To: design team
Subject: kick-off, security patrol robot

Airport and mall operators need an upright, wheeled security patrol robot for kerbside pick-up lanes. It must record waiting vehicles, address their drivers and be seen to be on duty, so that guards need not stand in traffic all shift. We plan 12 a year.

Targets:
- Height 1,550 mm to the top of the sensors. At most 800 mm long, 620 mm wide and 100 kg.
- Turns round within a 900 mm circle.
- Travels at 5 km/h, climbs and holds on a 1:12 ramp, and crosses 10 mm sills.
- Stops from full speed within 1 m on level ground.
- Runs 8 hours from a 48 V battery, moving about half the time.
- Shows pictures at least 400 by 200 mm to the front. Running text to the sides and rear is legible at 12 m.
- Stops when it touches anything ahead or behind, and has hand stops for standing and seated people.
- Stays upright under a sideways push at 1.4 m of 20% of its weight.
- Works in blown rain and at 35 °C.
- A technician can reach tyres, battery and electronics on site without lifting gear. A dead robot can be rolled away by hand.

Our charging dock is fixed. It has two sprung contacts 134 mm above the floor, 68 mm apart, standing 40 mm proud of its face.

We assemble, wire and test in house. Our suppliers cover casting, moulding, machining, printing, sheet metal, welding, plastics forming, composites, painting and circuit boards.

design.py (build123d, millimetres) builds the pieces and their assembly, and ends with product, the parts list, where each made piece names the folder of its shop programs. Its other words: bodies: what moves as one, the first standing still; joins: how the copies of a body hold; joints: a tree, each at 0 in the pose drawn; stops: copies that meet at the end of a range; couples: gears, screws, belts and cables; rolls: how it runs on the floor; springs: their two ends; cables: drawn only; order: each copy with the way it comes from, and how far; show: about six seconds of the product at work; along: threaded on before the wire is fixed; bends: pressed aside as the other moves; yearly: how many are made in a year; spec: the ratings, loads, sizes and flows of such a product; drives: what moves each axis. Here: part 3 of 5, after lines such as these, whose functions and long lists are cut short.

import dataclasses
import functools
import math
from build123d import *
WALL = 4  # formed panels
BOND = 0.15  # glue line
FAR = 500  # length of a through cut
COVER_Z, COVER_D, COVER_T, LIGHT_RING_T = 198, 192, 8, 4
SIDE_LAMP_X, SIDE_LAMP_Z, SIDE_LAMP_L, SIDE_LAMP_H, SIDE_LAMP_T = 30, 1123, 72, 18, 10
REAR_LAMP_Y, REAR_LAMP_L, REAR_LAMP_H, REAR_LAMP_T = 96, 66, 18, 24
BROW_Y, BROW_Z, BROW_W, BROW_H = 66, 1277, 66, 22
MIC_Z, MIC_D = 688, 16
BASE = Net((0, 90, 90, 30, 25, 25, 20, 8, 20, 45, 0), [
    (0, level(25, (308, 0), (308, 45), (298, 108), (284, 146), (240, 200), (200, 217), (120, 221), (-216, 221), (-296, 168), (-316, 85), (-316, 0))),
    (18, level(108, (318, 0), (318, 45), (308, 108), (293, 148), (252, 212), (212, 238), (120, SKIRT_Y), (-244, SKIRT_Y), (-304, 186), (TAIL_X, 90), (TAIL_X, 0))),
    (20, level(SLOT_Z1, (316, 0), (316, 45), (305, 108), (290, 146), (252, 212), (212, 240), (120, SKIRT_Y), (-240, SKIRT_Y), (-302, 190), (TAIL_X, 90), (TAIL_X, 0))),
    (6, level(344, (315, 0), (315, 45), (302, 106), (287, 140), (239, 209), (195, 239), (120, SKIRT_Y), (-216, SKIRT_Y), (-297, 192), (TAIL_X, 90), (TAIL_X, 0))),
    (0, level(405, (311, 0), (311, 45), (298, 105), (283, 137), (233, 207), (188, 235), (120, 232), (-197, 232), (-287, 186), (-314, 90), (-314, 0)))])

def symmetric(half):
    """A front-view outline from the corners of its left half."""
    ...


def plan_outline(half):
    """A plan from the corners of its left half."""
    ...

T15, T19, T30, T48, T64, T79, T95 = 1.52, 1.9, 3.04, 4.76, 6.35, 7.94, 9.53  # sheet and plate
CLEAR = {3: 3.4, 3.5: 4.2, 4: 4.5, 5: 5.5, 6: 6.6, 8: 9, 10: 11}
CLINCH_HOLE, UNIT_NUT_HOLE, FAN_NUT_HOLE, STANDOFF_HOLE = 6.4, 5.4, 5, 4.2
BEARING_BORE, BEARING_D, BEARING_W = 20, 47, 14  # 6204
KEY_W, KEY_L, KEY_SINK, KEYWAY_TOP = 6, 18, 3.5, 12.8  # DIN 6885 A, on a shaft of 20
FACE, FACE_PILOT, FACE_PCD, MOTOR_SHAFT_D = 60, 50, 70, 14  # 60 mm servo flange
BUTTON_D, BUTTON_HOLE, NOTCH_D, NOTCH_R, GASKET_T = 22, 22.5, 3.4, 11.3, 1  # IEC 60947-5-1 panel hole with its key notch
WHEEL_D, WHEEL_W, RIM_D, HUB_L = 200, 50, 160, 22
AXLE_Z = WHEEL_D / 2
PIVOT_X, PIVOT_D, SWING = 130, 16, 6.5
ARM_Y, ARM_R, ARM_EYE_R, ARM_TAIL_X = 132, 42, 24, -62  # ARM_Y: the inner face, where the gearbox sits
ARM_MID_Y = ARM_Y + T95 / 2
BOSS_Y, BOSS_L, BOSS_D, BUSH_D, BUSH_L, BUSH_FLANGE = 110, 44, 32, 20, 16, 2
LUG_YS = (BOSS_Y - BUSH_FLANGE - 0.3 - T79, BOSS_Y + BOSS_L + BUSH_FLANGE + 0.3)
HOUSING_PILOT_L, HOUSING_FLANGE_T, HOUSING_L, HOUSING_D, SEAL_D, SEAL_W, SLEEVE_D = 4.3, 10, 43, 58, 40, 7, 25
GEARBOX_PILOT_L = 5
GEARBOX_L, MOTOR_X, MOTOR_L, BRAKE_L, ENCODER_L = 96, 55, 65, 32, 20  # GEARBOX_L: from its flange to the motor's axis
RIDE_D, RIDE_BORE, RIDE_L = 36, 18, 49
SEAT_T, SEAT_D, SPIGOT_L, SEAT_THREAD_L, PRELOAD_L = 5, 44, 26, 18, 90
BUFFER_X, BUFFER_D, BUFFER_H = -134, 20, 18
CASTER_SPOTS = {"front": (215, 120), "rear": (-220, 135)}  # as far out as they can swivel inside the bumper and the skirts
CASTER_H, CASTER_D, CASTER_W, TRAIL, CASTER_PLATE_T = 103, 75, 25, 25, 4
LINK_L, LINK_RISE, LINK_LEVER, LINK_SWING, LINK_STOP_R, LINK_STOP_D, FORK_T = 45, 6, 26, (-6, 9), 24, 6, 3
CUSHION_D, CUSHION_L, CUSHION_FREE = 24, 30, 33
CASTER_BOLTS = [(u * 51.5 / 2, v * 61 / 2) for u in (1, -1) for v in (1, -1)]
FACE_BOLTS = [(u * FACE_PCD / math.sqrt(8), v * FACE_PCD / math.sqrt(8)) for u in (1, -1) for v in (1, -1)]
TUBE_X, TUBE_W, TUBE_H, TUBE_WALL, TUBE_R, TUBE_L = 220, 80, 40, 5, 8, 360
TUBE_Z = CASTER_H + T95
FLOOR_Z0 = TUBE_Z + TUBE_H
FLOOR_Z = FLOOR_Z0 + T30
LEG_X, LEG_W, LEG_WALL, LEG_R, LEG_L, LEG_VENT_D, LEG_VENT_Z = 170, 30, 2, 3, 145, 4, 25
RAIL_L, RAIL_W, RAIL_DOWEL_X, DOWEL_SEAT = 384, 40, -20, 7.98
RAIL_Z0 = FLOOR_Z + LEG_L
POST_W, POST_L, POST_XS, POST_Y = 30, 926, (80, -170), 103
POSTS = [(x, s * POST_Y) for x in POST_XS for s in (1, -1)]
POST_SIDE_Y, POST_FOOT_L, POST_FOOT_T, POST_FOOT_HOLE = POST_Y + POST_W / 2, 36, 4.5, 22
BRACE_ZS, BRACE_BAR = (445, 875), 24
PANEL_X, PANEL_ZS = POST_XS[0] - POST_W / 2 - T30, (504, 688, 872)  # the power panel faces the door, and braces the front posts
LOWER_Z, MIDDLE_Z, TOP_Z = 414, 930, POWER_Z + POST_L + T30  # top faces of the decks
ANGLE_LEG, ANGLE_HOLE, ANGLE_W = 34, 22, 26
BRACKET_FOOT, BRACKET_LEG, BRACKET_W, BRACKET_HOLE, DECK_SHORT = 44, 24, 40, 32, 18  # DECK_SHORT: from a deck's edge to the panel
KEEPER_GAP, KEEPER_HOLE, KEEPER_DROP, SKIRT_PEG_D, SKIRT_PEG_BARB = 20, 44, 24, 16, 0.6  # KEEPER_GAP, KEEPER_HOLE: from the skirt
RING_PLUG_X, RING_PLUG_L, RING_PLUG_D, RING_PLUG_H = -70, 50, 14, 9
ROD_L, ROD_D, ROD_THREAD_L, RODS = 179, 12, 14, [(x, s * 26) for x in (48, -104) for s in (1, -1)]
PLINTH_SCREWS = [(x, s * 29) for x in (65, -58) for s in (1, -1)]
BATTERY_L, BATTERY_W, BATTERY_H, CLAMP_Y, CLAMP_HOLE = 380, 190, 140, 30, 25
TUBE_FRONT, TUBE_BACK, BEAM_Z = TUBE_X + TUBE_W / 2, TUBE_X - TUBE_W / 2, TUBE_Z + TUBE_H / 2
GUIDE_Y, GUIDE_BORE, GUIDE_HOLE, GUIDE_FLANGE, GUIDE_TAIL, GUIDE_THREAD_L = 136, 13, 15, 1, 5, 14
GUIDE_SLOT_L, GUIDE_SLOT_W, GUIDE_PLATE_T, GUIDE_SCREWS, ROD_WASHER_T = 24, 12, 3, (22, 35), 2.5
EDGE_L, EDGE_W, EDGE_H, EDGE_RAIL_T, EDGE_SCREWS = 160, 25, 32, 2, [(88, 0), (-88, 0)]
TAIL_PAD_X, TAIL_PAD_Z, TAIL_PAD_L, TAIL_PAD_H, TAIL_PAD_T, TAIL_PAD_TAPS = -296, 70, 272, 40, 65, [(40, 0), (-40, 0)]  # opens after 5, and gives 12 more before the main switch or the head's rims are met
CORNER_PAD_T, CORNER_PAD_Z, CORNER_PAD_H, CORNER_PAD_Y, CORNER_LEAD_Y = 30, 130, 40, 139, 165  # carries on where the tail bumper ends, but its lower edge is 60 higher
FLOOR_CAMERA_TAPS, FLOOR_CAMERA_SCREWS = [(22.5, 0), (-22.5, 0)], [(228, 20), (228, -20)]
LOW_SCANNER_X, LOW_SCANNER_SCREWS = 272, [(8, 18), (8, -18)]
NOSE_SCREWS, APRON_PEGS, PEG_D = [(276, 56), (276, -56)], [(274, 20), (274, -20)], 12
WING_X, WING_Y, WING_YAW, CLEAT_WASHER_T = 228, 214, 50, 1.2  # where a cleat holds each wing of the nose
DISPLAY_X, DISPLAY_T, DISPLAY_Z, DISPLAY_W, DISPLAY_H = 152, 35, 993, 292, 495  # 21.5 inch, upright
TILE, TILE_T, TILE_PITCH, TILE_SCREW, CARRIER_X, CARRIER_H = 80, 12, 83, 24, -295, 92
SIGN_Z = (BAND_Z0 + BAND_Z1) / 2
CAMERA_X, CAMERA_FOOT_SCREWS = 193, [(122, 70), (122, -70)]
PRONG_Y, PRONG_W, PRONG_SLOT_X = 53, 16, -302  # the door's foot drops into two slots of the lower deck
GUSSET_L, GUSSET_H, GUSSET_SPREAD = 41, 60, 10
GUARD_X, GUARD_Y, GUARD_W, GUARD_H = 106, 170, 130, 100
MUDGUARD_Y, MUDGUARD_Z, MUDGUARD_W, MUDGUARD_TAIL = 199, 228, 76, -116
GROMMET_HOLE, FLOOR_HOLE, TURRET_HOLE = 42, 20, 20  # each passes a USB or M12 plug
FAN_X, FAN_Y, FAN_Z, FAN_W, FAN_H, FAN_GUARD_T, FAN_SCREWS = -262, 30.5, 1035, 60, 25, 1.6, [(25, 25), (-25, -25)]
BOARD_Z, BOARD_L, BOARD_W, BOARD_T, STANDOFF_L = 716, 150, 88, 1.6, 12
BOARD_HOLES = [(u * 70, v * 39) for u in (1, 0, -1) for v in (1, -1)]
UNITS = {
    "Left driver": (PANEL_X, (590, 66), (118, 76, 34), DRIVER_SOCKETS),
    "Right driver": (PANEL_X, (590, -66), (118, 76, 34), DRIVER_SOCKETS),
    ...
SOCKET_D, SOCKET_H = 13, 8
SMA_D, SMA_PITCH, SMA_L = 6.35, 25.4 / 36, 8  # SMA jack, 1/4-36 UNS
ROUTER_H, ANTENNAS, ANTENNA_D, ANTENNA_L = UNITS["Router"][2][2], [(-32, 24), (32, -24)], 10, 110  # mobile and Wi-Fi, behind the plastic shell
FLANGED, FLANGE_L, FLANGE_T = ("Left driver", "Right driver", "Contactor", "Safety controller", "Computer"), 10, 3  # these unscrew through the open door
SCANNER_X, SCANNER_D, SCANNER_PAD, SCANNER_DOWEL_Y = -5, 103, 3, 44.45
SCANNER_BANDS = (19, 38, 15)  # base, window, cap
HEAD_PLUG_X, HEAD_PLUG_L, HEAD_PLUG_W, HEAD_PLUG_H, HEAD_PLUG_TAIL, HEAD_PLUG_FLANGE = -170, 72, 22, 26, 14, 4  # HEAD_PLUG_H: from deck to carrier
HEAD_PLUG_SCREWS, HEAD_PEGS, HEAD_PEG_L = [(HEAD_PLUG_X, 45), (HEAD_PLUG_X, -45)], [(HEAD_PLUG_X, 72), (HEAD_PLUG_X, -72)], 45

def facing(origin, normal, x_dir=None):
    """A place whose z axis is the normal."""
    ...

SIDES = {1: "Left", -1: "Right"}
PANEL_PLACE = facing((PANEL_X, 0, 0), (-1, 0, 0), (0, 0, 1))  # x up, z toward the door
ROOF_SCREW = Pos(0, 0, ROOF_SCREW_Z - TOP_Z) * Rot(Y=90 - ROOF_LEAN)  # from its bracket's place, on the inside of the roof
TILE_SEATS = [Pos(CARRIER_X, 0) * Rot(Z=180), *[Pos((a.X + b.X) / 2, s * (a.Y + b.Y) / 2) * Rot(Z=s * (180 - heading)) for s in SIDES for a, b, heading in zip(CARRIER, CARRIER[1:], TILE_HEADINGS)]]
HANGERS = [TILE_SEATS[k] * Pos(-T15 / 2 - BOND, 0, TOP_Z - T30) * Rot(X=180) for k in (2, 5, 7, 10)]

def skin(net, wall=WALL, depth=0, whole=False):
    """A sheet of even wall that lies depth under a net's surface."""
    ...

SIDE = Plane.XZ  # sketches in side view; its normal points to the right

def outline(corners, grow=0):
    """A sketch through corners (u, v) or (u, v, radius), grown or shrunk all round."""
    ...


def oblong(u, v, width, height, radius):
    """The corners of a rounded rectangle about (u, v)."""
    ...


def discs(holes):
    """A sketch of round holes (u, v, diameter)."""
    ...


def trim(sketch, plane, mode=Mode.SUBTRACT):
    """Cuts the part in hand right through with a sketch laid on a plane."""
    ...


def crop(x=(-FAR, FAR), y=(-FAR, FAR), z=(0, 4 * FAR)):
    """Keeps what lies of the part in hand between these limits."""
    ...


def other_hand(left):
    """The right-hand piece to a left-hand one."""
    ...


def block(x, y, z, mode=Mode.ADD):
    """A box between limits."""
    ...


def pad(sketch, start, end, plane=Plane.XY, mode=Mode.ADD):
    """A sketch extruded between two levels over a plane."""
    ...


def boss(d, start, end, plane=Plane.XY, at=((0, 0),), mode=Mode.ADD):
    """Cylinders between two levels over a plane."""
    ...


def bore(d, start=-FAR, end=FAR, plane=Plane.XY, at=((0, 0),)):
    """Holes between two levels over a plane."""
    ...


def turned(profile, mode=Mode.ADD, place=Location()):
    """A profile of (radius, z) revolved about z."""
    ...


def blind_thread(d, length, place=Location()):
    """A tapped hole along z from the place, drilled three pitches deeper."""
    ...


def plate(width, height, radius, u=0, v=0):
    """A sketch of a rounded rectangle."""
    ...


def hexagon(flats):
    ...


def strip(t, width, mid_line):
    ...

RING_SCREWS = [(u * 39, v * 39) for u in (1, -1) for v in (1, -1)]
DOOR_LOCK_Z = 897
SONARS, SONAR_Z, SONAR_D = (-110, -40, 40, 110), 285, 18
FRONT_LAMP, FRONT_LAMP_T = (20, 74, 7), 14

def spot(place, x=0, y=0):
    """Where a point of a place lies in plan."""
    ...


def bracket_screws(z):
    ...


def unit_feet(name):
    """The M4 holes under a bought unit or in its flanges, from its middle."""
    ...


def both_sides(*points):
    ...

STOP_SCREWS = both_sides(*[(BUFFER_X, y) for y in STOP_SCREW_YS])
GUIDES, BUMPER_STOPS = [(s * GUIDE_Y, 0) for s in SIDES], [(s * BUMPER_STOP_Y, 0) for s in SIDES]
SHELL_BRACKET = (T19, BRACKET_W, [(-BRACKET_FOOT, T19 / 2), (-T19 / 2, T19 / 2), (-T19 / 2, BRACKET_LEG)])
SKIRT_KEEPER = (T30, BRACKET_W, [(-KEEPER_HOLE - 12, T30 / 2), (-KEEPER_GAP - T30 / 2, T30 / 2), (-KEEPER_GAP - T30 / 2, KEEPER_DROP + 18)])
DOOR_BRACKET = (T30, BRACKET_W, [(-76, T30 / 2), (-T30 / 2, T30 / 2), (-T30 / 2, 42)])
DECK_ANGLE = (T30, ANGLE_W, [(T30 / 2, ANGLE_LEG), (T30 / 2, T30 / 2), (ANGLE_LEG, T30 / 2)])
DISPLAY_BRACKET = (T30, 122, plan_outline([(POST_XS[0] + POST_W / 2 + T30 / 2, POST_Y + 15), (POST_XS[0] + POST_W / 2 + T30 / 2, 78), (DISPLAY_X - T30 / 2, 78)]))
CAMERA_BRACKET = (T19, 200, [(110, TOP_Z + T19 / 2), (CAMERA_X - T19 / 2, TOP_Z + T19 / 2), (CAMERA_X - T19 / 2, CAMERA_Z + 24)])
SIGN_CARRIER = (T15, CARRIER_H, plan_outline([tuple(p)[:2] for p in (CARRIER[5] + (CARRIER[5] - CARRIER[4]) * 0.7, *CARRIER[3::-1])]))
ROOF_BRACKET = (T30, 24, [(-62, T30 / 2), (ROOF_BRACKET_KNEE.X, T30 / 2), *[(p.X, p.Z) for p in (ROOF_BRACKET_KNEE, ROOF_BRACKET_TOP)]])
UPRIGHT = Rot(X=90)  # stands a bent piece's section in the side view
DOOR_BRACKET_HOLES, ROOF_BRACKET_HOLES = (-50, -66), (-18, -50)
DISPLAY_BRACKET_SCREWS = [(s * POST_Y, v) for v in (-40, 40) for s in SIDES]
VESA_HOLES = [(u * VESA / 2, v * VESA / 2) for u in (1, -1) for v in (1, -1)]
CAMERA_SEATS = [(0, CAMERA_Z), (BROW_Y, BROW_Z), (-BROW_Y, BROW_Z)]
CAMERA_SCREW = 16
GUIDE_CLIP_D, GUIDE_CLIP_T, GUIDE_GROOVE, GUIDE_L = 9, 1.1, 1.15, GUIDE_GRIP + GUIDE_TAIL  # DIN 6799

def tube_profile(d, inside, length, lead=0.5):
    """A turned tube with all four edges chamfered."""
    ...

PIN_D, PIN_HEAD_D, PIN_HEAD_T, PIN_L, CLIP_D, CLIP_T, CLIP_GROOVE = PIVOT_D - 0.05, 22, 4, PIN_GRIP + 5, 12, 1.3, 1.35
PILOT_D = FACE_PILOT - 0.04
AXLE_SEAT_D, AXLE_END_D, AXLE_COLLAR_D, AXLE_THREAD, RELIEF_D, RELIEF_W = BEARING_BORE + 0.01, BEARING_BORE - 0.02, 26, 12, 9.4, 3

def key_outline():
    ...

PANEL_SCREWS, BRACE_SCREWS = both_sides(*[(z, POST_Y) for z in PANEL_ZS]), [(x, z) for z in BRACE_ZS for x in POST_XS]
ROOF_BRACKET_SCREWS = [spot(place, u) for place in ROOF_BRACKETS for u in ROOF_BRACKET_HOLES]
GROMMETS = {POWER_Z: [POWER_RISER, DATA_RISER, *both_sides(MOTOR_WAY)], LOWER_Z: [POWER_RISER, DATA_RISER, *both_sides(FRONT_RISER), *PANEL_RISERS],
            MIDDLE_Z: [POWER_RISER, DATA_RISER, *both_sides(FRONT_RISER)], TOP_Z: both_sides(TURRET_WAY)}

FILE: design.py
def make_side_brace():
    """A frame with two diagonals, which ties a front post to a rear one."""
    length, height = POST_XS[0] - POST_XS[1], BRACE_ZS[1] - BRACE_ZS[0]
    middle = (sum(POST_XS) / 2, sum(BRACE_ZS) / 2)
    corners = oblong(*middle, length, height, BRACE_BAR)
    with BuildPart() as part:
        pad(plate(length + POST_W, height + POST_W, 6, *middle), -T19 / 2, T19 / 2)
        for a, b in zip(corners, corners[1:] + corners):
            trim(outline([a, b, (*middle, BRACE_BAR)], -BRACE_BAR / 2), Plane.XY)
        bore(CLEAR[6], at=BRACE_SCREWS)
    return part.part


def make_post_foot():
    """A ribbed angle for 30 x 30 profile; x is outward, from the face of the post."""
    with BuildPart() as part:
        pad(outline([(0, 0), (POST_FOOT_L, 0), (POST_FOOT_L, POST_FOOT_T), (POST_FOOT_T, POST_FOOT_L), (0, POST_FOOT_L)]), -14, 14, SIDE)
        block((POST_FOOT_T, FAR), (-11, 11), (POST_FOOT_T, FAR), Mode.SUBTRACT)
        bore(CLEAR[8], at=[(ARM_MID_Y - POST_SIDE_Y, 0)])
        bore(CLEAR[6], plane=Plane.YZ, at=[(0, POST_FOOT_HOLE)])
    return part.part


def make_roof_bracket():
    with BuildPart() as part:
        strip(*ROOF_BRACKET)
        bore(6, plane=SIDE, at=[(u, 0) for u in ROOF_BRACKET_HOLES])
        bore(CLINCH_HOLE, plane=Plane(UPRIGHT.inverse() * ROOF_SCREW))
    return part.part


def make_top_deck():
    with BuildPart() as part:
        pad(outline(plan_outline([(140, 150, 20), (68, 196, 40), (-162, 196, 80), (-278, 90, 80)])), 0, T30)
        bore(CLINCH_HOLE, at=ROOF_BRACKET_SCREWS + CAMERA_FOOT_SCREWS + [spot(place, -BRACKET_HOLE) for place in HANGERS])
        bore(CLEAR[8], at=POSTS)
        bore(CLEAR[5], at=RODS)
        bore(GROMMET_HOLE, at=GROMMETS[TOP_Z])
        trim(plate(HEAD_PLUG_W + 2, HEAD_PLUG_L + 2, 3, HEAD_PLUG_X), Plane.XY)
        bore(UNIT_NUT_HOLE, at=HEAD_PLUG_SCREWS)
        bore(PEG_D + 2, at=HEAD_PEGS)
    return part.part


def make_shell_bracket():
    with BuildPart() as part:
        strip(*SHELL_BRACKET)
        with BuildSketch(SIDE):
            with Locations((-BRACKET_HOLE, 0)):
                SlotOverall(9, CLEAR[5])
        extrude(amount=-T19, mode=Mode.SUBTRACT)
    return part.part


def make_collar_bracket():
    with BuildPart() as part:
        strip(*SHELL_BRACKET)
        bore(CLINCH_HOLE, plane=SIDE, at=[(-BRACKET_HOLE, 0)])
    return part.part


def make_skirt_keeper():
    with BuildPart() as part:
        strip(*SKIRT_KEEPER)
        bore(7, plane=SIDE, at=[(-KEEPER_HOLE, 0)])
        bore(FLOOR_HOLE, plane=Plane.YZ, at=[(KEEPER_DROP, 0)])
    return part.part


def make_skirt_peg():
    """Pops into a keeper's grommet up to its shoulder; z is inward, from the skirt."""
    r, shoulder, neck = SKIRT_PEG_D / 2, KEEPER_GAP - 2, KEEPER_GAP + T30 + 2
    with BuildPart() as part:
        turned([(r - 4, 0), (20, 0), (20, 3), (r + 3, 3, 3), (r + 3, shoulder), (r, shoulder), (r, neck - 1), (r + SKIRT_PEG_BARB, neck), (r + SKIRT_PEG_BARB, neck + 1), (r - 2, neck + 10), (r - 4, neck + 10)])
    return part.part


def make_door_bracket():
    with BuildPart() as part:
        strip(*DOOR_BRACKET)
        bore(CLEAR[5], plane=SIDE, at=[(u, 0) for u in DOOR_BRACKET_HOLES])
        bore(11, plane=SIDE, at=[(-BRACKET_HOLE, 0)])  # for the collar's screw
        bore(CLINCH_HOLE, plane=Plane.YZ, at=[(MIDDLE_Z - T30 - DOOR_LOCK_Z, 0)])
    return part.part


def make_door_hook():
    with BuildPart() as part:
        inner, outer = PRONG_Y - PRONG_W / 2, PRONG_Y + PRONG_W / 2
        pad(outline(symmetric([(inner, 6, 2), (inner, -8, 3), (outer, -8, 3), (outer, 82, 6)])), 0, T30)
    return part.part


def make_deck_angle():
    with BuildPart() as part:
        strip(*DECK_ANGLE)
        bore(6, plane=SIDE, at=[(ANGLE_HOLE, 0)])
        bore(CLEAR[6], plane=Plane.YZ, at=[(ANGLE_HOLE, 0)])
    return part.part


def make_display_bracket():
    with BuildPart() as part:
        strip(*DISPLAY_BRACKET)
        bore(7, plane=Plane.YZ, at=DISPLAY_BRACKET_SCREWS)
        bore(CLEAR[4], plane=Plane.YZ, at=VESA_HOLES)  # VESA 100
    return part.part


def make_light_shield():
    """Closes the gap between the foot of the display and the bezel."""
    with BuildPart() as part:
        pad(outline(plan_outline([(258, 52, 140), (188, DISPLAY_W / 2, 10), (DISPLAY_X + 15, DISPLAY_W / 2, 3)])), 0, T15)
        trim(plate(100, 40, 8, 258), Plane.XY)  # the front stop and its lead lift out through it
    return part.part


def make_camera_bracket():
    with BuildPart() as part:
        strip(*CAMERA_BRACKET)
        bore(6, -4 * FAR, 0, SIDE, CAMERA_FOOT_SCREWS)
        bore(14, plane=Plane.YZ, at=[(z, y) for y, z in CAMERA_SEATS])
        bore(CLEAR[3], plane=Plane.YZ, at=[(z, y + s * CAMERA_SCREW) for y, z in CAMERA_SEATS for s in SIDES])
    return part.part


CARRIER_Z = TOP_Z - T30 - 6 - CARRIER_H / 2
TILE_HOLES = [(s * TILE_SCREW, 0) for s in SIDES]


def make_sign_carrier():
    with BuildPart() as part:
        strip(*SIGN_CARRIER)
        for seat in TILE_SEATS:
            plane = Plane(seat * Pos(0, 0, SIGN_Z - CARRIER_Z) * Plane.YZ.location)
            pad(discs([(0, 0, 24), *[(u, v, CLEAR[3]) for u, v in TILE_HOLES]]), -T15, T15, plane, Mode.SUBTRACT)
    return part.part


def make_turret_rod():
    with BuildPart() as part:
        boss(ROD_D, 0, ROD_L)
        chamfer(part.edges().filter_by(GeomType.CIRCLE), 0.5)
        blind_thread(5, ROD_THREAD_L)
        blind_thread(5, ROD_THREAD_L, Pos(0, 0, ROD_L) * Rot(X=180))
    return part.part


def make_turret_plate():
    with BuildPart() as part:
        pad(plate(190, 76, 8, -20), 0, T48)
        bore(CLEAR[5], at=RODS)
        bore(CLINCH_HOLE, at=PLINTH_SCREWS)
        bore(16, at=[(SCANNER_X, 0)])  # for the head of the scanner's screw
        trim(plate(90, 32, 8, -115), Plane.XY)  # the leads of stop button and top camera lift out through it
    return part.part


def make_power_board():
    with BuildPart() as part:
        block((-BOARD_L / 2, BOARD_L / 2), (-BOARD_W / 2, BOARD_W / 2), (0, BOARD_T))
        bore(3.2, at=BOARD_HOLES)
    return part.part


# ---------------------------------------------------------------- bought drive parts
def ring(d, inside, length):
    with BuildPart() as part:
        boss(d, 0, length)
        bore(inside)
    return part.part


def make_bearing_inner_ring():
    return ring(28.6, BEARING_BORE, BEARING_W)


def make_bearing_outer_ring():
    return ring(BEARING_D, 28.7, BEARING_W)


def make_lip_seal():
    with BuildPart() as part:
        turned([(SEAL_D / 2, 0), (SEAL_D / 2, SEAL_W), (SLEEVE_D / 2 + 1, SEAL_W), (SLEEVE_D / 2, 2), (SLEEVE_D / 2 + 2, 1), (SLEEVE_D / 2 + 3, 5), (SEAL_D / 2 - 2, 5), (SEAL_D / 2 - 2, 0)])
    return part.part


def make_pivot_bush():
    with BuildPart() as part:
        boss(26, -BUSH_FLANGE, 0)
        boss(BUSH_D + 0.04, 0, BUSH_L)
        chamfer(part.edges().group_by(Axis.Z)[-1], 0.5)
        bore(PIVOT_D)
    return part.part


def make_key():
    with BuildPart() as part:
        pad(key_outline(), BEARING_BORE / 2 - KEY_SINK, BEARING_BORE / 2 - KEY_SINK + KEY_W, Plane.YZ)
    return part.part


def make_tyre():
    r, half, seat = WHEEL_D / 2, WHEEL_W / 2, RIM_D / 2 - 2  # as moulded, before it is stretched onto the rim
    with BuildPart() as part:
        turned([(seat, -half), (r, -half, 11), (r, half, 11), (seat, half)])
    return part.part


MOTOR_AXIS = Plane((0, 0, -GEARBOX_L), x_dir=(0, 1, 0), z_dir=(1, 0, 0))  # in the gearbox's frame
GEARBOX_OUTPUT = [(0, 2), (17, 2), (17, -34), (23, -34), (23, -58), (8, -58), (8, -78), (17, -78), (0, 1 - GEARBOX_L)]
GEARBOX_INPUT = [(0, 1), (15, 16), (8, 16), (8, 26), (11, 26), (11, MOTOR_X - 17), (18, MOTOR_X - 17), (18, MOTOR_X - 5), (0, MOTOR_X - 5)]
HUB_SCREW, HUB_SCREW_SEAT = [(12, MOTOR_X - 11)], 5  # across the slit of the clamping hub


def make_gearbox_case():
    with BuildPart() as part:
        pad(plate(FACE + 2, FACE + 2, 5), -12, 0)
        boss(PILOT_D, 0, GEARBOX_PILOT_L)
        boss(FACE, 20 - GEARBOX_L, -12)
        pad(plate(FACE + 2, FACE + 2, 5), -31 - GEARBOX_L, 31 - GEARBOX_L)
        boss(FACE - 6, 0, MOTOR_X, MOTOR_AXIS)
        pad(plate(FACE, FACE, 5), MOTOR_X - 12, MOTOR_X, MOTOR_AXIS)
        turned([(0, 6), (20.5, 6), (20.5, 0), (17.05, 0), (17.05, -33.9), (24, -33.9), (24, -58.1), (8.05, -58.1), (8.05, -77), (19, -77), (19, -114), (0, -114)], Mode.SUBTRACT)
        bore(16.1, 0, MOTOR_X, MOTOR_AXIS)
        bore(40, 25.9, MOTOR_X, MOTOR_AXIS)
        bore(10, 0, FACE, Plane(MOTOR_AXIS.location * SIDE.location), HUB_SCREW)
        bore(FACE_PILOT, MOTOR_X - 4, MOTOR_X, MOTOR_AXIS)
        bore(5, -12, 0, at=FACE_BOLTS)
        bore(5, MOTOR_X - 12, MOTOR_X, MOTOR_AXIS, FACE_BOLTS)
    return part.part


def make_gearbox_output():
    with BuildPart() as part:
        turned(GEARBOX_OUTPUT)
        bore(BEARING_BORE, -31, 2)
        block((0, KEYWAY_TOP), (-KEY_W / 2, KEY_W / 2), (-31, 2), Mode.SUBTRACT)
    return part.part


def make_gearbox_input():
    with BuildPart() as part:
        turned(GEARBOX_INPUT)
        bore(MOTOR_SHAFT_D, MOTOR_X - 27, MOTOR_X)
        block((0, FACE), (-0.75, 0.75), (MOTOR_X - 25, MOTOR_X), Mode.SUBTRACT)
        bore(5, plane=SIDE, at=HUB_SCREW)
        bore(CLEAR[5], 0, FACE, SIDE, HUB_SCREW)
        bore(9, HUB_SCREW_SEAT, FACE, SIDE, HUB_SCREW)
    return part.part


MOTOR_PLUG_Z, PLUG_R, RELEASE_R, RELEASE_TURN = 24, 42, 44, 25


def make_motor_stator():
    with BuildPart() as part:
        pad(plate(FACE, FACE, 5), 0, MOTOR_L)
        for u, v in FACE_BOLTS:
            pad(plate(22, 22, 5, 1.2 * u, 1.2 * v), 8, MOTOR_L, mode=Mode.SUBTRACT)
        boss(PILOT_D, -3, 0)
        boss(16, -PLUG_R, -20, SIDE, [(0, MOTOR_PLUG_Z)])
        bore(CLEAR[5], at=FACE_BOLTS)
        bore(MOTOR_SHAFT_D + 0.1)
        bore(31, 11.9, 54.1)
    return part.part


def make_motor_rotor():
    with BuildPart() as part:
        boss(MOTOR_SHAFT_D, -26, MOTOR_L)
        boss(30, 12, 54)
        boss(8, MOTOR_L, MOTOR_L + BRAKE_L + 8)
        boss(42, MOTOR_L + 5, MOTOR_L + 9)  # brake disc
    return part.part


def make_motor_brake():
    with BuildPart() as part:
        boss(56, 0, BRAKE_L)
        block((-5, 5), (20, RELEASE_R + 5), (14, 17))  # hand release
        block((-5, 5), (20, RELEASE_R + 5), (0, 3))  # takes the sheath of the release cable
        boss(1.6, 3, 14, at=[(0, RELEASE_R)])
        bore(44, 0, 9.2)
        bore(9)
    return part.part


def make_motor_encoder():
    with BuildPart() as part:
        boss(56, 0, ENCODER_L)
        fillet(part.edges().group_by(Axis.Z)[-1], 4)
        boss(12, 6 - PLUG_R, -20, SIDE, [(0, 8)])
        bore(10, 0, 9)
    return part.part


def make_caster_plate():
    with BuildPart() as part:
        pad(plate(67, 77, 6), -CASTER_PLATE_T, 0)
        boss(52, -11, -CASTER_PLATE_T)
        boss(12, -17, -11)
        boss(26, -19, -16.2)
        bore(CLEAR[8], at=CASTER_BOLTS)
    return part.part


CASTER_AXLE = Vector(-TRAIL, CASTER_D / 2 - CASTER_H)  # in side view, from the top of the plate
LINK_PIVOT = CASTER_AXLE + (LINK_L, LINK_RISE)
LINK_STOP, CUSHION_SEAT = LINK_PIVOT - (LINK_STOP_R, 0), LINK_PIVOT + (0, LINK_LEVER)
LINK_Y = CASTER_W / 2 + 1.5  # inner faces
FORK_Y = LINK_Y + FORK_T + 0.2


def make_caster_fork():
    (x, z, _), wall = LINK_PIVOT, LINK_PIVOT.X + CUSHION_L
    with BuildPart() as part:
        pad(outline([(wall + FORK_T, -13, 5), (-18, -13), (-18, z - 11, 8), (x + 8, z - 11, 8), (wall + FORK_T, CUSHION_SEAT.Y - 14)]), -FORK_Y - FORK_T, FORK_Y + FORK_T, SIDE)
        block((-FAR, wall), (-FORK_Y, FORK_Y), (-FAR, -13 - FORK_T), Mode.SUBTRACT)
        boss(56, -16.1, -11.1)
        bore(12.1, -17, 0)
        boss(8, -FORK_Y - FORK_T - 1, FORK_Y + FORK_T + 1, SIDE, [(x, z)])
        low, high = (LINK_PIVOT + (LINK_STOP - LINK_PIVOT).rotate(Axis.Z, -end) for end in LINK_SWING)
        bore(LINK_STOP_D + (high - low).length, plane=SIDE, at=[tuple((low + high) / 2)[:2]])
    return part.part


def make_caster_link():
    (x, z, _), (u, v, _), top = LINK_PIVOT, CASTER_AXLE, CUSHION_SEAT.Y + CUSHION_D / 2
    with BuildPart() as part:
        pad(outline([(u - 9, v - 9, 7), (x + 8, z - 9, 6), (x + 8, z + 5), (x, z + 12), (x, top), (x - 8, top), (x - 16, z + 8), (u - 9, v + 9, 7)]), -LINK_Y - FORK_T, LINK_Y + FORK_T, SIDE)
        block((-FAR, x - FORK_T), (-LINK_Y, LINK_Y), (-FAR, 0), Mode.SUBTRACT)
        block((-FAR, FAR), (-LINK_Y, LINK_Y), (-FAR, z + 12), Mode.SUBTRACT)
        boss(8, -LINK_Y, LINK_Y, SIDE, [(u, v)])
        bore(8.1, plane=SIDE, at=[(x, z)])
        for s in SIDES:
            boss(LINK_STOP_D, s * LINK_Y, s * (FORK_Y + FORK_T), SIDE, [(LINK_STOP.X, z)])
    return part.part

def make_caster_spring():
    """It is drawn at its free length, into the link and the fork that it presses on."""
    with BuildPart() as part:
        boss(CUSHION_D, CUSHION_L + 1 - CUSHION_FREE, CUSHION_L + 1)
    return part.part


def make_caster_wheel():
    r, half = CASTER_D / 2, CASTER_W / 2
    with BuildPart() as part:
        turned(plan_outline([(r, half, 6), (27, half), (25, 5), (13, 5), (11, half + 1.3), (4.05, half + 1.3)]))
    return part.part


def make_buffer():
    with BuildPart() as part:
        turned([(0, -6), (2.5, -6), (2.5, 0), (BUFFER_D / 2, 0), (BUFFER_D / 2, 3), (BUFFER_D / 2 - 2, BUFFER_H, 3), (0, BUFFER_H)])
    return part.part


def make_ride_spring():
    """A sleeve of cellular polyurethane, pushed over the bump buffer."""
    with BuildPart() as part:
        turned(tube_profile(RIDE_D, RIDE_BORE, RIDE_L, 1))
    return part.part


def make_guide_bush():
    with BuildPart() as part:
        boss(22, 0, GUIDE_FLANGE)
        boss(GUIDE_HOLE + 0.08, -TUBE_WALL, 0)
        chamfer(part.edges().group_by(Axis.Z)[0], 0.5)
        bore(GUIDE_BORE)
    return part.part


EDGE_FOOT = symmetric([(10.5, EDGE_RAIL_T), (10.5, 5), (7, 5), (7, 7)])


def make_contact_rail():
    half = EDGE_SCREWS[0][0] + 8
    with BuildPart() as part:
        block((-half, half), (-EDGE_W / 2, EDGE_W / 2), (0, 7))
        pad(outline(EDGE_FOOT), -half, half, Plane.YZ, Mode.SUBTRACT)
        bore(CLEAR[5], at=EDGE_SCREWS)
    return part.part


def make_contact_strip():
    """A hollow rubber extrusion, cut to length. Its chamber and switch are not drawn"""
    with BuildPart() as part:
        pad(outline(EDGE_FOOT), -EDGE_L / 2, EDGE_L / 2, Plane.YZ)
        pad(outline(symmetric([(EDGE_W / 2, 7), (EDGE_W / 2, EDGE_H, 11)])), -EDGE_L / 2, EDGE_L / 2, Plane.YZ)
    return part.part


def make_tail_bumper():
    """A foam cushion with a switch in it, on an aluminium back; x is forward, from that back. Its inside is not drawn"""
    half = TAIL_PAD_L / 2
    with BuildPart() as part:
        pad(outline(plan_outline([(0, half), (12 - TAIL_PAD_T, half, 14), (-TAIL_PAD_T, 85, 160)])), -TAIL_PAD_H / 2, TAIL_PAD_H / 2)
        trim(plate(TAIL_PAD_L, TAIL_PAD_H, 8), Plane.YZ, Mode.INTERSECT)
        bore(5, -10, 0, Plane.YZ, TAIL_PAD_TAPS)
    return part.part


def make_left_corner_bumper():
    """A foam cushion with a switch in it, moulded to the corner of the rear skirt. Its inside is not drawn"""
    with BuildPart() as part:
        add(skin(BASE.portion((7.5, 9), (1, 1.5)), CORNER_PAD_T - BOND, -CORNER_PAD_T))
        crop(y=(CORNER_PAD_Y, FAR), z=(CORNER_PAD_Z - CORNER_PAD_H / 2, CORNER_PAD_Z + CORNER_PAD_H / 2))
    return part.part


def make_right_corner_bumper():
    return other_hand(make_left_corner_bumper())


# ---------------------------------------------------------------- bought electrics
BATTERY_PLUG, BMS_PLUG = (-55, 112), (55, 112)
BATTERY_TAPS = [(s * CLAMP_Y, CLAMP_HOLE - T30) for s in SIDES]


def make_battery():
    half = BATTERY_L / 2
    with BuildPart() as part:
        pad(plate(BATTERY_W, BATTERY_H, 8, 0, BATTERY_H / 2), -half, half, Plane.YZ)
        pad(plate(36, 18, 3, *BATTERY_PLUG), -half - 12, -half, Plane.YZ)
        boss(SOCKET_D, -half - SOCKET_H, -half, Plane.YZ, [BMS_PLUG])
        pad(plate(50, 66, 10, -half) - plate(32, 50, 4, -half), 100, 110)  # handle
        for s in (1, -1):
            bore(6, s * (half - 12), s * half, Plane.YZ, BATTERY_TAPS)
    return part.part


def cased_unit(name, finned=False):
    """A case with its sockets on top, and flanges or tapped feet below"""
    _, _, (length, width, height), sockets = UNITS[name]
    with BuildPart() as part:
        pad(plate(length, width, 4), 0, height)
        chamfer(part.edges().group_by(Axis.Z)[-1], 1.5)
        if finned:
            free = [u for u in range(8 - length // 2, length // 2 - 7, 7) if all(abs(u - socket[0]) > 9 for socket in sockets)]
            with Locations([(u, 0, height) for u in free]):
                Box(4, width, 16, mode=Mode.SUBTRACT)
        boss(SOCKET_D, height, height + SOCKET_H, at=sockets)
        if name in FLANGED:
            pad(plate(length + 2 * FLANGE_L, width, 4), 0, FLANGE_T)
        bore(CLEAR[4] if name in FLANGED else 4, 0, 10, at=unit_feet(name))
    return part.part


def make_motor_driver():
    return cased_unit("Left driver", finned=True)


def make_contactor():
    return cased_unit("Contactor")


def make_safety_controller():
    return cased_unit("Safety controller")


def make_converter():
    return cased_unit("Converter 24 V", finned=True)


def make_fuse_holder():
    return cased_unit("Fuse holder")


def make_computer():
    return cased_unit("Computer", finned=True)


def make_inertial_unit():
    return cased_unit("Inertial unit")


def make_router():
    case = cased_unit("Router")
    with BuildPart() as part:
        add(case)
        boss(SMA_D, ROUTER_H, ROUTER_H + SMA_L, at=ANTENNAS)
    return part.part


def make_antenna():
    r = ANTENNA_D / 2
    with BuildPart() as part:
        pad(hexagon(ANTENNA_D + 1), 0, SMA_L)
        turned([(0, SMA_L), (r, SMA_L), (r - 1, ANTENNA_L, 2), (0, ANTENNA_L)])
        bore(SMA_D, 0, SMA_L + 2)
    return part.part


def make_amplifier():
    return cased_unit("Amplifier", finned=True)


def make_lamp_controller():
    return cased_unit("Lamp controller")


def make_fan():
    with BuildPart() as part:
        pad(plate(FAN_W, FAN_W, 4), 0, FAN_H)
        bore(FAN_W - 3)
        boss(26, 0, 22)
        with PolarLocations(20, 4):
            Box(20, 3, 2, align=(Align.CENTER, Align.CENTER, Align.MIN))
        with Locations((0, 0, 13)), PolarLocations(19, 7):
            Box(16, 16, 1.2, rotation=(50, 0, 0))
        bore(CLEAR[4], at=FAN_SCREWS)
    return part.part


def make_fan_guard():
    with BuildPart() as part:
        for d in (54, 38, 22):
            boss(d, 0, FAN_GUARD_T)
            bore(d - 2 * FAN_GUARD_T)
        pad(Rot(Z=45) * plate(70, 3, 0), 0, FAN_GUARD_T)
        boss(8, 0, FAN_GUARD_T, at=FAN_SCREWS)
        bore(CLEAR[4], at=FAN_SCREWS)
    return part.part


def make_low_scanner():
    with BuildPart() as part:
        pad(plate(50, 50, 5), 0, 32)
        turned([(0, 32), (23, 32), (20, 58), (22, 58), (22, 70, 4), (0, 70)])
        boss(10, 20, 31, SIDE, [(0, 13)])
        bore(4, 0, 10, at=LOW_SCANNER_SCREWS)
    return part.part


def make_scanner_base():
    with BuildPart() as part:
        boss(SCANNER_D, 0, SCANNER_BANDS[0])
        boss(11, -58, -40, Plane.YZ, [(-8, 9)])
        bore(6.35, 0, 8)  # 1/4-20 UNC
        bore(4, 0, 5, at=both_sides((0, SCANNER_DOWEL_Y)))
    return part.part


def make_scanner_window():
    with BuildPart() as part:
        boss(SCANNER_D - 2, 0, SCANNER_BANDS[1])
    return part.part


def make_scanner_cap():
    with BuildPart() as part:
        boss(SCANNER_D, 0, SCANNER_BANDS[2])
        fillet(part.edges().group_by(Axis.Z)[-1], 5)
    return part.part


def make_top_camera():
    with BuildPart() as part:
        pad(plate(70, 28, 13, 0, 24), 40, 64, Plane.YZ)
        fillet(part.edges().filter_by(Plane.YZ), 4)
        pad(outline([(0, 0), (46, 0), (46, 22), (30, 20), (0, 12, 4)]), -16, 16, SIDE)
        bore(14, 62, 64, Plane.YZ, [(0, 24)])
    return part.part


DISPLAY_PLUGS = [(42, -150), (-42, -150)]


def make_display():
    with BuildPart() as part:
        pad(plate(DISPLAY_W, DISPLAY_H, 6), 15, DISPLAY_T, Plane.YZ)
        pad(plate(220, 380, 15), 0, 15, Plane.YZ)
        block((DISPLAY_T - 1.5, DISPLAY_T), (-134, 134), (-238, 238), Mode.SUBTRACT)
        boss(SOCKET_D, -SOCKET_H, 0, Plane.YZ, DISPLAY_PLUGS)
        bore(4, 0, 10, Plane.YZ, VESA_HOLES)  # VESA 100
    return part.part


def make_sign_tile():
    with BuildPart() as part:
        block((-TILE / 2, TILE / 2), (-TILE / 2, TILE / 2), (0, TILE_T - 1))
        with Locations((0, 0, TILE_T - 1)), GridLocations(TILE / 8, TILE / 8, 8, 8):
            Box(3.5, 3.5, 2)
        block((-9, 9), (-4, 4), (-8, 0))
        bore(3, 0, 7, at=TILE_HOLES)
    return part.part


def make_front_camera():
    with BuildPart() as part:
        pad(plate(42, 38, 4), 0, 16)
        boss(22, 16, 30)
        bore(15, 28, 30)
        bore(3, 0, 7, at=[(s * CAMERA_SCREW, 0) for s in SIDES])
    return part.part


def make_floor_camera():
    with BuildPart() as part:
        pad(plate(90, 25, 12), 0, 25)
        bore(10, 24, 25, at=[(-25, 0), (0, 0), (25, 0)])
        bore(3, 0, 7, at=FLOOR_CAMERA_TAPS)
    return part.part


def make_brow_lamp():
    with BuildPart() as part:
        pad(plate(BROW_W - 2, BROW_H, 5), 0, 18)
        boss(13, 18, 21, at=[(-19, 0), (0, 0), (19, 0)])
        bore(3, 0, 7, at=[(s * CAMERA_SCREW, 0) for s in SIDES])
    return part.part


def marker_lamp(length, height, depth, slope):
    """A sealed lamp for a slot, with four LEDs in a face slanted to the panel; z is outward."""
    face, leds = Plane((0, 0, 0), x_dir=(1, 0, -slope), z_dir=(slope, 0, 1)), [((k - 1.5) * (length - 4) / 4, 0) for k in range(4)]
    with BuildPart() as part:
        pad(plate(length - 2 * BOND, height - 2 * BOND, 6), -depth, 20)
        split(bisect_by=face, keep=Keep.BOTTOM)
        bore(height - 4, -2, 1, face, leds)
        for u, v in leds:
            turned([(0, -2), (4.5, -2), (4.5, 0, 1.8), (0, 0)], place=face.location * Pos(u, v))
    return part.part


def make_side_lamp():
    return marker_lamp(SIDE_LAMP_L, SIDE_LAMP_H, SIDE_LAMP_T, 0.1)


def make_rear_lamp():
    return marker_lamp(REAR_LAMP_L, REAR_LAMP_H, REAR_LAMP_T, 0.33)


def make_front_lamp():
    width, height, radius = FRONT_LAMP
    with BuildPart() as part:
        pad(plate(width - 2 * BOND, height - 2 * BOND, radius), -FRONT_LAMP_T, 0, Plane.YZ)
        fillet(part.edges().group_by(Axis.X)[-1], 2)
    return part.part


def make_light_ring():
    return ring(COVER_D + 4, 157, LIGHT_RING_T)


def make_ring_plug():
    with BuildPart() as part:
        boss(RING_PLUG_D, -RING_PLUG_L / 2, RING_PLUG_L / 2, Plane.YZ, [(0, RING_PLUG_H)])
        pad(plate(24, 20, 3), 0, 5)
    return part.part


def head_connector():
    """The flange and the tail of either half; z is toward the other half, from the face that it is screwed to."""
    pad(plate(HEAD_PLUG_W + 8, HEAD_PLUG_L + 32, 4), 0, HEAD_PLUG_FLANGE)
    pad(plate(HEAD_PLUG_W, HEAD_PLUG_L, 3), -HEAD_PLUG_TAIL, 0)
    bore(CLEAR[4], at=[(0, y) for _, y in HEAD_PLUG_SCREWS])


def make_head_socket():
    with BuildPart() as part:
        head_connector()
        pad(plate(HEAD_PLUG_W + 6, HEAD_PLUG_L + 6, 6), HEAD_PLUG_FLANGE, HEAD_PLUG_H - 6)
        pad(plate(HEAD_PLUG_W + 0.1, HEAD_PLUG_L + 0.1, 3), HEAD_PLUG_FLANGE, HEAD_PLUG_H, mode=Mode.SUBTRACT)
    return part.part


def make_head_plug():
    with BuildPart() as part:
        head_connector()
        pad(plate(HEAD_PLUG_W, HEAD_PLUG_L, 3), HEAD_PLUG_FLANGE, HEAD_PLUG_H - 6)
        chamfer(part.edges().group_by(Axis.Z)[-1], 2)
    return part.part


def make_speaker():
    with BuildPart() as part:
        pad(plate(96, 96, 10), -1.5, 0)
        turned([(0, -42), (28, -42), (28, -24), (22, -24), (44, -1.5), (0, -1.5)])
        turned([(0, -13), (12, -18), (41, 0), (0, 0)], Mode.SUBTRACT)
        bore(CLEAR[3.5], at=RING_SCREWS)
    return part.part


def capsule(d, length):
    """A sensor in a rubber sleeve, with its face at z = 0."""
    with BuildPart() as part:
        boss(d - BOND, -length, 0)
        bore(d - 5, -1, 0)
    return part.part


def make_microphone():
    return capsule(MIC_D, 16)


def make_sonar():
    return capsule(SONAR_D, 30)


LUG = [(0, -NOTCH_R)]


def panel_barrel(length, collar_d, height):
    """The threaded barrel of a panel switch with its lug and collar; z is outward, from the panel."""
    boss(BUTTON_D, -length, GASKET_T)
    boss(NOTCH_D - 0.4, -3, GASKET_T, at=LUG)
    boss(collar_d, GASKET_T, height)


def make_button_gasket():
    with BuildPart() as part:
        boss(29, 0, GASKET_T)
        bore(BUTTON_D)
        bore(NOTCH_D, at=LUG)
    return part.part


def make_stop_body():
    with BuildPart() as part:
        panel_barrel(40, 29, 14)
    return part.part


def make_stop_mushroom():
    with BuildPart() as part:
        turned([(0, 14), (12, 14), (13, 22), (20, 25), (20, 31, 3), (0, 34)])
    return part.part


def make_main_switch():
    with BuildPart() as part:
        panel_barrel(44, 34, 6)
        pad(plate(8, 32, 3), 6, 18)
    return part.part


def make_reset_button():
    with BuildPart() as part:
        panel_barrel(40, 29, 9)
        boss(20, 9, 12)
    return part.part


def make_release_handle():
    with BuildPart() as part:
        panel_barrel(40, 29, 9)
        boss(8, 9, 50)
        pad(plate(56, 16, 7), 44, 60)
    return part.part


def make_panel_nut():
    with BuildPart() as part:
        pad(hexagon(26), 0, 5)
        bore(BUTTON_D)
    return part.part


def grommet(inside, hole, t):
    r, lip, flange = hole / 2, 0.54 * hole, hole / 2 + 2
    with BuildPart() as part:
        turned([(inside / 2, -2, 1), (lip, -2), (lip, 0), (r, 0), (r, t), (flange, t), (flange, t + 2), (inside / 2, t + 2, 1)])
    return part.part


def make_grommet():
    return grommet(36, GROMMET_HOLE, T30)


def make_power_deck_grommet():
    return grommet(36, GROMMET_HOLE, T48)


def make_floor_grommet():
    return grommet(16, FLOOR_HOLE, T30)


def make_peg_grommet():
    return grommet(SKIRT_PEG_D - 0.4, FLOOR_HOLE, T30)


def make_release_grommet():
    return grommet(16, FLOOR_HOLE, T48)


def make_scanner_grommet():
    return grommet(5, TURRET_HOLE, WALL)


def make_camera_grommet():
    return grommet(3, TURRET_HOLE, WALL)


# ---------------------------------------------------------------- fasteners
HEADS = {("ISO4762", 5): (8.5, 5, 4), ("ISO4762", 6): (10, 6, 5), ("ISO4762", 8): (13, 8, 6), ("ISO4762", 10): (16, 10, 8), ("ISO7380", 3): (5.7, 1.65, 2), ("ISO7380", 4): (7.6, 2.2, 2.5),
         ("ISO7380", 5): (9.5, 2.75, 3), ("ISO7380", 6): (10.5, 3.3, 4), ("ISO7380", 8): (14, 4.4, 5), ("TAPPING", 3.5): (6.6, 2.9, 2), ("UNC", 6.35): (9.5, 6.35, 4.76)}


def screw_shape(standard, d, length):
    across, high, key = HEADS[standard, d]
    crown = [(across / 2, high - 0.4), (across / 2 - 0.4, high)] if standard in ("ISO4762", "UNC") else [(across / 2, 0.15 * high), (0.42 * across, 0.55 * high), (0.24 * across, high)]
    with BuildPart() as part:
        turned([(0, -length), (d / 2 - 0.5, -length), (d / 2, 0.5 - length), (d / 2, 0), (across / 2, 0), *crown, (0, high)])
        pad(hexagon(key), 0.45 * high, high, mode=Mode.SUBTRACT)
    return part.part


def make_preload_screw():
    with BuildPart() as part:
        pad(hexagon(16), 0, 6.4)
        boss(10, -PRELOAD_L, 0)
        chamfer(part.edges().group_by(Axis.Z)[0], 0.6)
    return part.part


def clinch_shape(d, shank, body):
    with BuildPart() as part:
        boss(shank, -0.9, 0)
        boss(body, 0, 2)
        bore(d)
    return part.part


def make_clinch_nut():
    return clinch_shape(5, CLINCH_HOLE, 8.7)


def make_unit_nut():
    return clinch_shape(4, UNIT_NUT_HOLE, 7.9)


def make_fan_nut():
    return ring(FAN_NUT_HOLE, 4, -6)


def make_standoff():
    return ring(STANDOFF_HOLE, 3, STANDOFF_L)


def make_slot_nut():
    """For slot 8; z is outward, from the face of the post."""
    with BuildPart() as part:
        pad(outline(symmetric([(3.9, -0.6), (3.9, -2.2), (7.8, -2.2), (7.8, -4.8), (4.8, -7.8)])), -8, 8, SIDE)
        bore(6)
    return part.part


def make_wheel_nut():
    with BuildPart() as part:
        turned([(0, 0), (13, 0), (13, 1.8), (9, 3.5), (0, 3.5)])
        pad(hexagon(18), 0, 12.5)
        boss(16.9, 12.5, 16.1)
        bore(AXLE_THREAD)
    return part.part


def make_sealing_washer():
    return ring(10, 5.2, GASKET_T)


def make_rod_washer():
    """Seats a bumper spring, and slides sideways on the guide plate with its rod."""
    return ring(24, 13, ROD_WASHER_T)


def make_cleat_washer():
    return ring(15, 5.3, CLEAT_WASHER_T)


def make_door_lock():
    """A barrel that its key turns, on an M5 screw."""
    with BuildPart() as part:
        turned([(0, -12), (2, -12), (2.5, -11.5), (2.5, 0), (8, 0), (8, 9, 1.5), (4.5, 9), (4.5, 4), (3, 4), (3, 8), (0, 8)])
    return part.part


def make_lock_nut():
    with BuildPart() as part:
        pad(hexagon(16), 0, 8.4)
        bore(10)
    return part.part


def clip_shape(d, groove_d, t):
    with BuildPart() as part:
        boss(d, 0, t)
        bore(groove_d)
        block((0, d), (-0.425 * groove_d, 0.425 * groove_d), (0, t), Mode.SUBTRACT)
    return part.part


def make_pin_clip():
    return clip_shape(23, CLIP_D, CLIP_T)


def make_rod_clip():
    return clip_shape(18.5, GUIDE_CLIP_D, GUIDE_CLIP_T)


def make_dowel():
    with BuildPart() as part:
        boss(8, 0, 16)
        chamfer(part.edges().filter_by(GeomType.CIRCLE), 0.8)
    return part.part


def make_cap_screw_m10x25():
    return screw_shape("ISO4762", 10, 25)


def make_cap_screw_m5x16():
    return screw_shape("ISO4762", 5, 16)


def make_cap_screw_m5x30():
    return screw_shape("ISO4762", 5, 30)


def make_cap_screw_m6x10():
    return screw_shape("ISO4762", 6, 10)


def make_scanner_screw():
    return screw_shape("UNC", 6.35, 19.05)


def make_screw_m3x6():
    return screw_shape("ISO7380", 3, 6)


def make_screw_m4x10():
    return screw_shape("ISO7380", 4, 10)


def make_screw_m4x12():
    return screw_shape("ISO7380", 4, 12)


def make_screw_m4x35():
    return screw_shape("ISO7380", 4, 35)


def make_screw_m5x10():
    return screw_shape("ISO7380", 5, 10)


def make_screw_m5x12():
    return screw_shape("ISO7380", 5, 12)


def make_screw_m5x16():
    return screw_shape("ISO7380", 5, 16)


def make_screw_m5x20():
    return screw_shape("ISO7380", 5, 20)


def make_screw_m6x10():
    return screw_shape("ISO7380", 6, 10)


def make_screw_m6x12():
    return screw_shape("ISO7380", 6, 12)


def make_screw_m8x12():
    return screw_shape("ISO7380", 8, 12)


def make_screw_m8x20():
    return screw_shape("ISO7380", 8, 20)


def make_tapping_screw():
    return screw_shape("TAPPING", 3.5, 13)


# ---------------------------------------------------------------- layout, in the order of assembly
# Machine screws are set with medium threadlocker, which is listed as no join
PLACES, BODIES, JOINS, ORDER = {}, {"frame": []}, [], []
JOINTS, STOPS, COUPLES, SPRINGS, DRIVES, WHEELS = [], [], [], [], [], []
UP, DOWN, FRONT, REAR = (0, 0, 1), (0, 0, -1), (1, 0, 0), (-1, 0, 0)
FLIP = Rot(X=180)


def lay(piece, *places, body="frame"):
    """Places copies of a piece, and gives their names."""
    laid = PLACES.setdefault(piece, [])
    names = [f"{piece}-{len(laid) + k}" for k in range(1, len(places) + 1)]
    laid += places
    BODIES.setdefault(body, []).extend(names)
    return names


def fit(steps, copies, way, travel=40, **words):
    """A step of the assembly: these copies come in from that way."""
    steps.append({"put": copies, "from": [round(v, 6) for v in way], "travel": travel, **words})
    return copies


def group(name):
    """Opens a sub-assembly that is built aside."""
    ORDER.append({"group": name, "steps": []})
    return ORDER[-1]["steps"]


def join(kind, copies, others):
    """Joins copies to others in pairs, or all of them to one."""
    JOINS.extend([a, b, kind] for a, b in zip(copies, others * len(copies)))


def above(z, points):
    return [Pos(x, y, z) for x, y in points]


def below(z, points):
    return [Pos(x, y, z) * FLIP for x, y in points]


def normal(place):
    return tuple(place.z_axis.direction)


def clinch(steps, sheet, places, nut="Clinch nut"):
    join("press", fit(steps, lay(nut, *places), normal(places[0]), 10), sheet)


def drive_in(steps, screw, places, body="frame", travel=30):
    return fit(steps, lay(screw, *places, body=body), normal(places[0]), travel)


def axle_place(side, y, x=0):
    """A place at axle height, with z outward and x forward."""
    return facing((x, side * y, AXLE_Z), (0, side, 0), FRONT)


def unit_place(name):
    z, (x, y), _, _ = UNITS[name]
    return PANEL_PLACE * Pos(x, y) if z == PANEL_X else Pos(x, y, z)


def peg_place(keeper):
    """The place on the skirt that faces a keeper's grommet, with z inward."""
    return keeper * Pos(0, 0, -T48 - KEEPER_DROP) * Rot(Y=-90)


CASTERS = {f"{end} {hand.lower()} caster": (x, s * y) for end, (x, y) in CASTER_SPOTS.items() for s, hand in SIDES.items()}
BATTERY_PLACE, BATTERY_END = Pos(0, 0, FLOOR_Z + T30), Pos(BATTERY_L / 2, 0, FLOOR_Z) * UPRIGHT


def lay_base_frame():
    """MIG welded in a jig, then powder coated."""
    floor = fit(ORDER, lay("Floor plate", Pos(0, 0, FLOOR_Z0)), UP)
    clinch(ORDER, floor, above(FLOOR_Z, bracket_screws(FLOOR_Z0) + STOP_SCREWS + both_sides((BUFFER_X, ARM_MID_Y))))
    tubes = fit(ORDER, lay("Cross tube", Pos(TUBE_X, 0, BEAM_Z), Pos(-TUBE_X, 0, BEAM_Z) * Rot(Z=180)), DOWN)
    lugs = fit(ORDER, lay("Pivot lug", *[Pos(PIVOT_X, s * (y + T79 / 2) + T79 / 2, AXLE_Z) * UPRIGHT for s in SIDES for y in LUG_YS]), DOWN)
    seats = fit(ORDER, lay("Caster seat", *above(TUBE_Z - T95, CASTERS.values())), DOWN)
    guards = fit(ORDER, lay("Wheel guard", *[Pos(GUARD_X, s * GUARD_Y, FLOOR_Z) * Plane.YZ.location for s in SIDES]), UP)
    mudguards = fit(ORDER, lay("Mudguard", *[Pos(0, s * MUDGUARD_Y, 0) * UPRIGHT for s in SIDES]), UP)
    tray = fit(ORDER, lay("Battery tray", Pos(0, 0, FLOOR_Z) * Plane.YZ.location), UP)
    legs = fit(ORDER, lay("Frame leg", *above(FLOOR_Z, both_sides((LEG_X, ARM_MID_Y), (-LEG_X, ARM_MID_Y)))), UP)
    gussets = [Pos(LEG_W / 2 - LEG_X, s * (ARM_MID_Y + k * GUSSET_SPREAD) + T30 / 2, FLOOR_Z) * UPRIGHT for k in (1, -1) for s in SIDES]
    gussets = fit(ORDER, lay("Leg gusset", *gussets), FRONT)
    rails = fit(ORDER, lay("Frame rail", *above(RAIL_Z0, both_sides((0, ARM_MID_Y)))), UP)
    join("weld", tubes + lugs + guards + mudguards + tray + legs + gussets, floor)
    join("weld", mudguards, guards)
    join("weld", gussets, legs[2:])
    join("weld", lugs, tubes[:1])
    join("weld", seats, sorted(tubes * 2))
    join("weld", legs, rails)
    join("press", fit(ORDER, lay("Dowel", *above(RAIL_Z0, both_sides((RAIL_DOWEL_X, ARM_MID_Y)))), UP), rails)
    join("press", fit(ORDER, lay("Guide bush", *on_beam(TUBE_BACK, GUIDES, REAR)), REAR, 80), tubes[:1])


def lay_casters():
    for name, (x, y) in CASTERS.items():
        top, link = Pos(x, y, CASTER_H), f"{name} link"
        axle, pivot, seat = ((x + p.X, y, CASTER_H + p.Y) for p in (CASTER_AXLE, LINK_PIVOT, CUSHION_SEAT))
        wheel, rocker, fork = lay("Caster wheel", Pos(axle) * UPRIGHT, body=f"{name} wheel"), lay("Caster link", top, body=link), lay("Caster fork", top, body=name)
        spring = lay("Caster spring", facing(seat, FRONT), body=name)
        fit(ORDER, lay("Caster plate", top) + fork + rocker + spring + wheel, DOWN)
        drive_in(ORDER, "Screw M8x12", below(CASTER_H - CASTER_PLATE_T, [(x + u, y + v) for u, v in CASTER_BOLTS]), travel=18)
        JOINTS.append({"name": f"{name} swivel", "type": "hinge", "on": "frame", "moves": name, "at": (x, y, CASTER_H - 14), "axis": UP})
        JOINTS.append({"name": link, "type": "hinge", "on": name, "moves": link, "at": pivot, "axis": (0, 1, 0), "range": LINK_SWING})
        JOINTS.append({"name": f"{name} wheel", "type": "hinge", "on": link, "moves": f"{name} wheel", "at": axle, "axis": (0, 1, 0)})
        STOPS.extend({"joint": link, "at": end, "between": rocker + fork} for end in LINK_SWING)
        SPRINGS.append({"copy": spring[0], "from": [link, seat], "to": [name, (seat[0] + CUSHION_L, *seat[1:])]})
        WHEELS.append([f"{name} wheel", *wheel])


def motor_place(side):
    """The motor's face, with z along it and y outward."""
    return axle_place(side, ARM_Y) * MOTOR_AXIS.offset(MOTOR_X).location


def brake_place(side):
    """The brake's face, with y along its release lever, which points outward and up."""
    return motor_place(side) * Pos(0, 0, MOTOR_L) * Rot(Z=RELEASE_TURN * side)
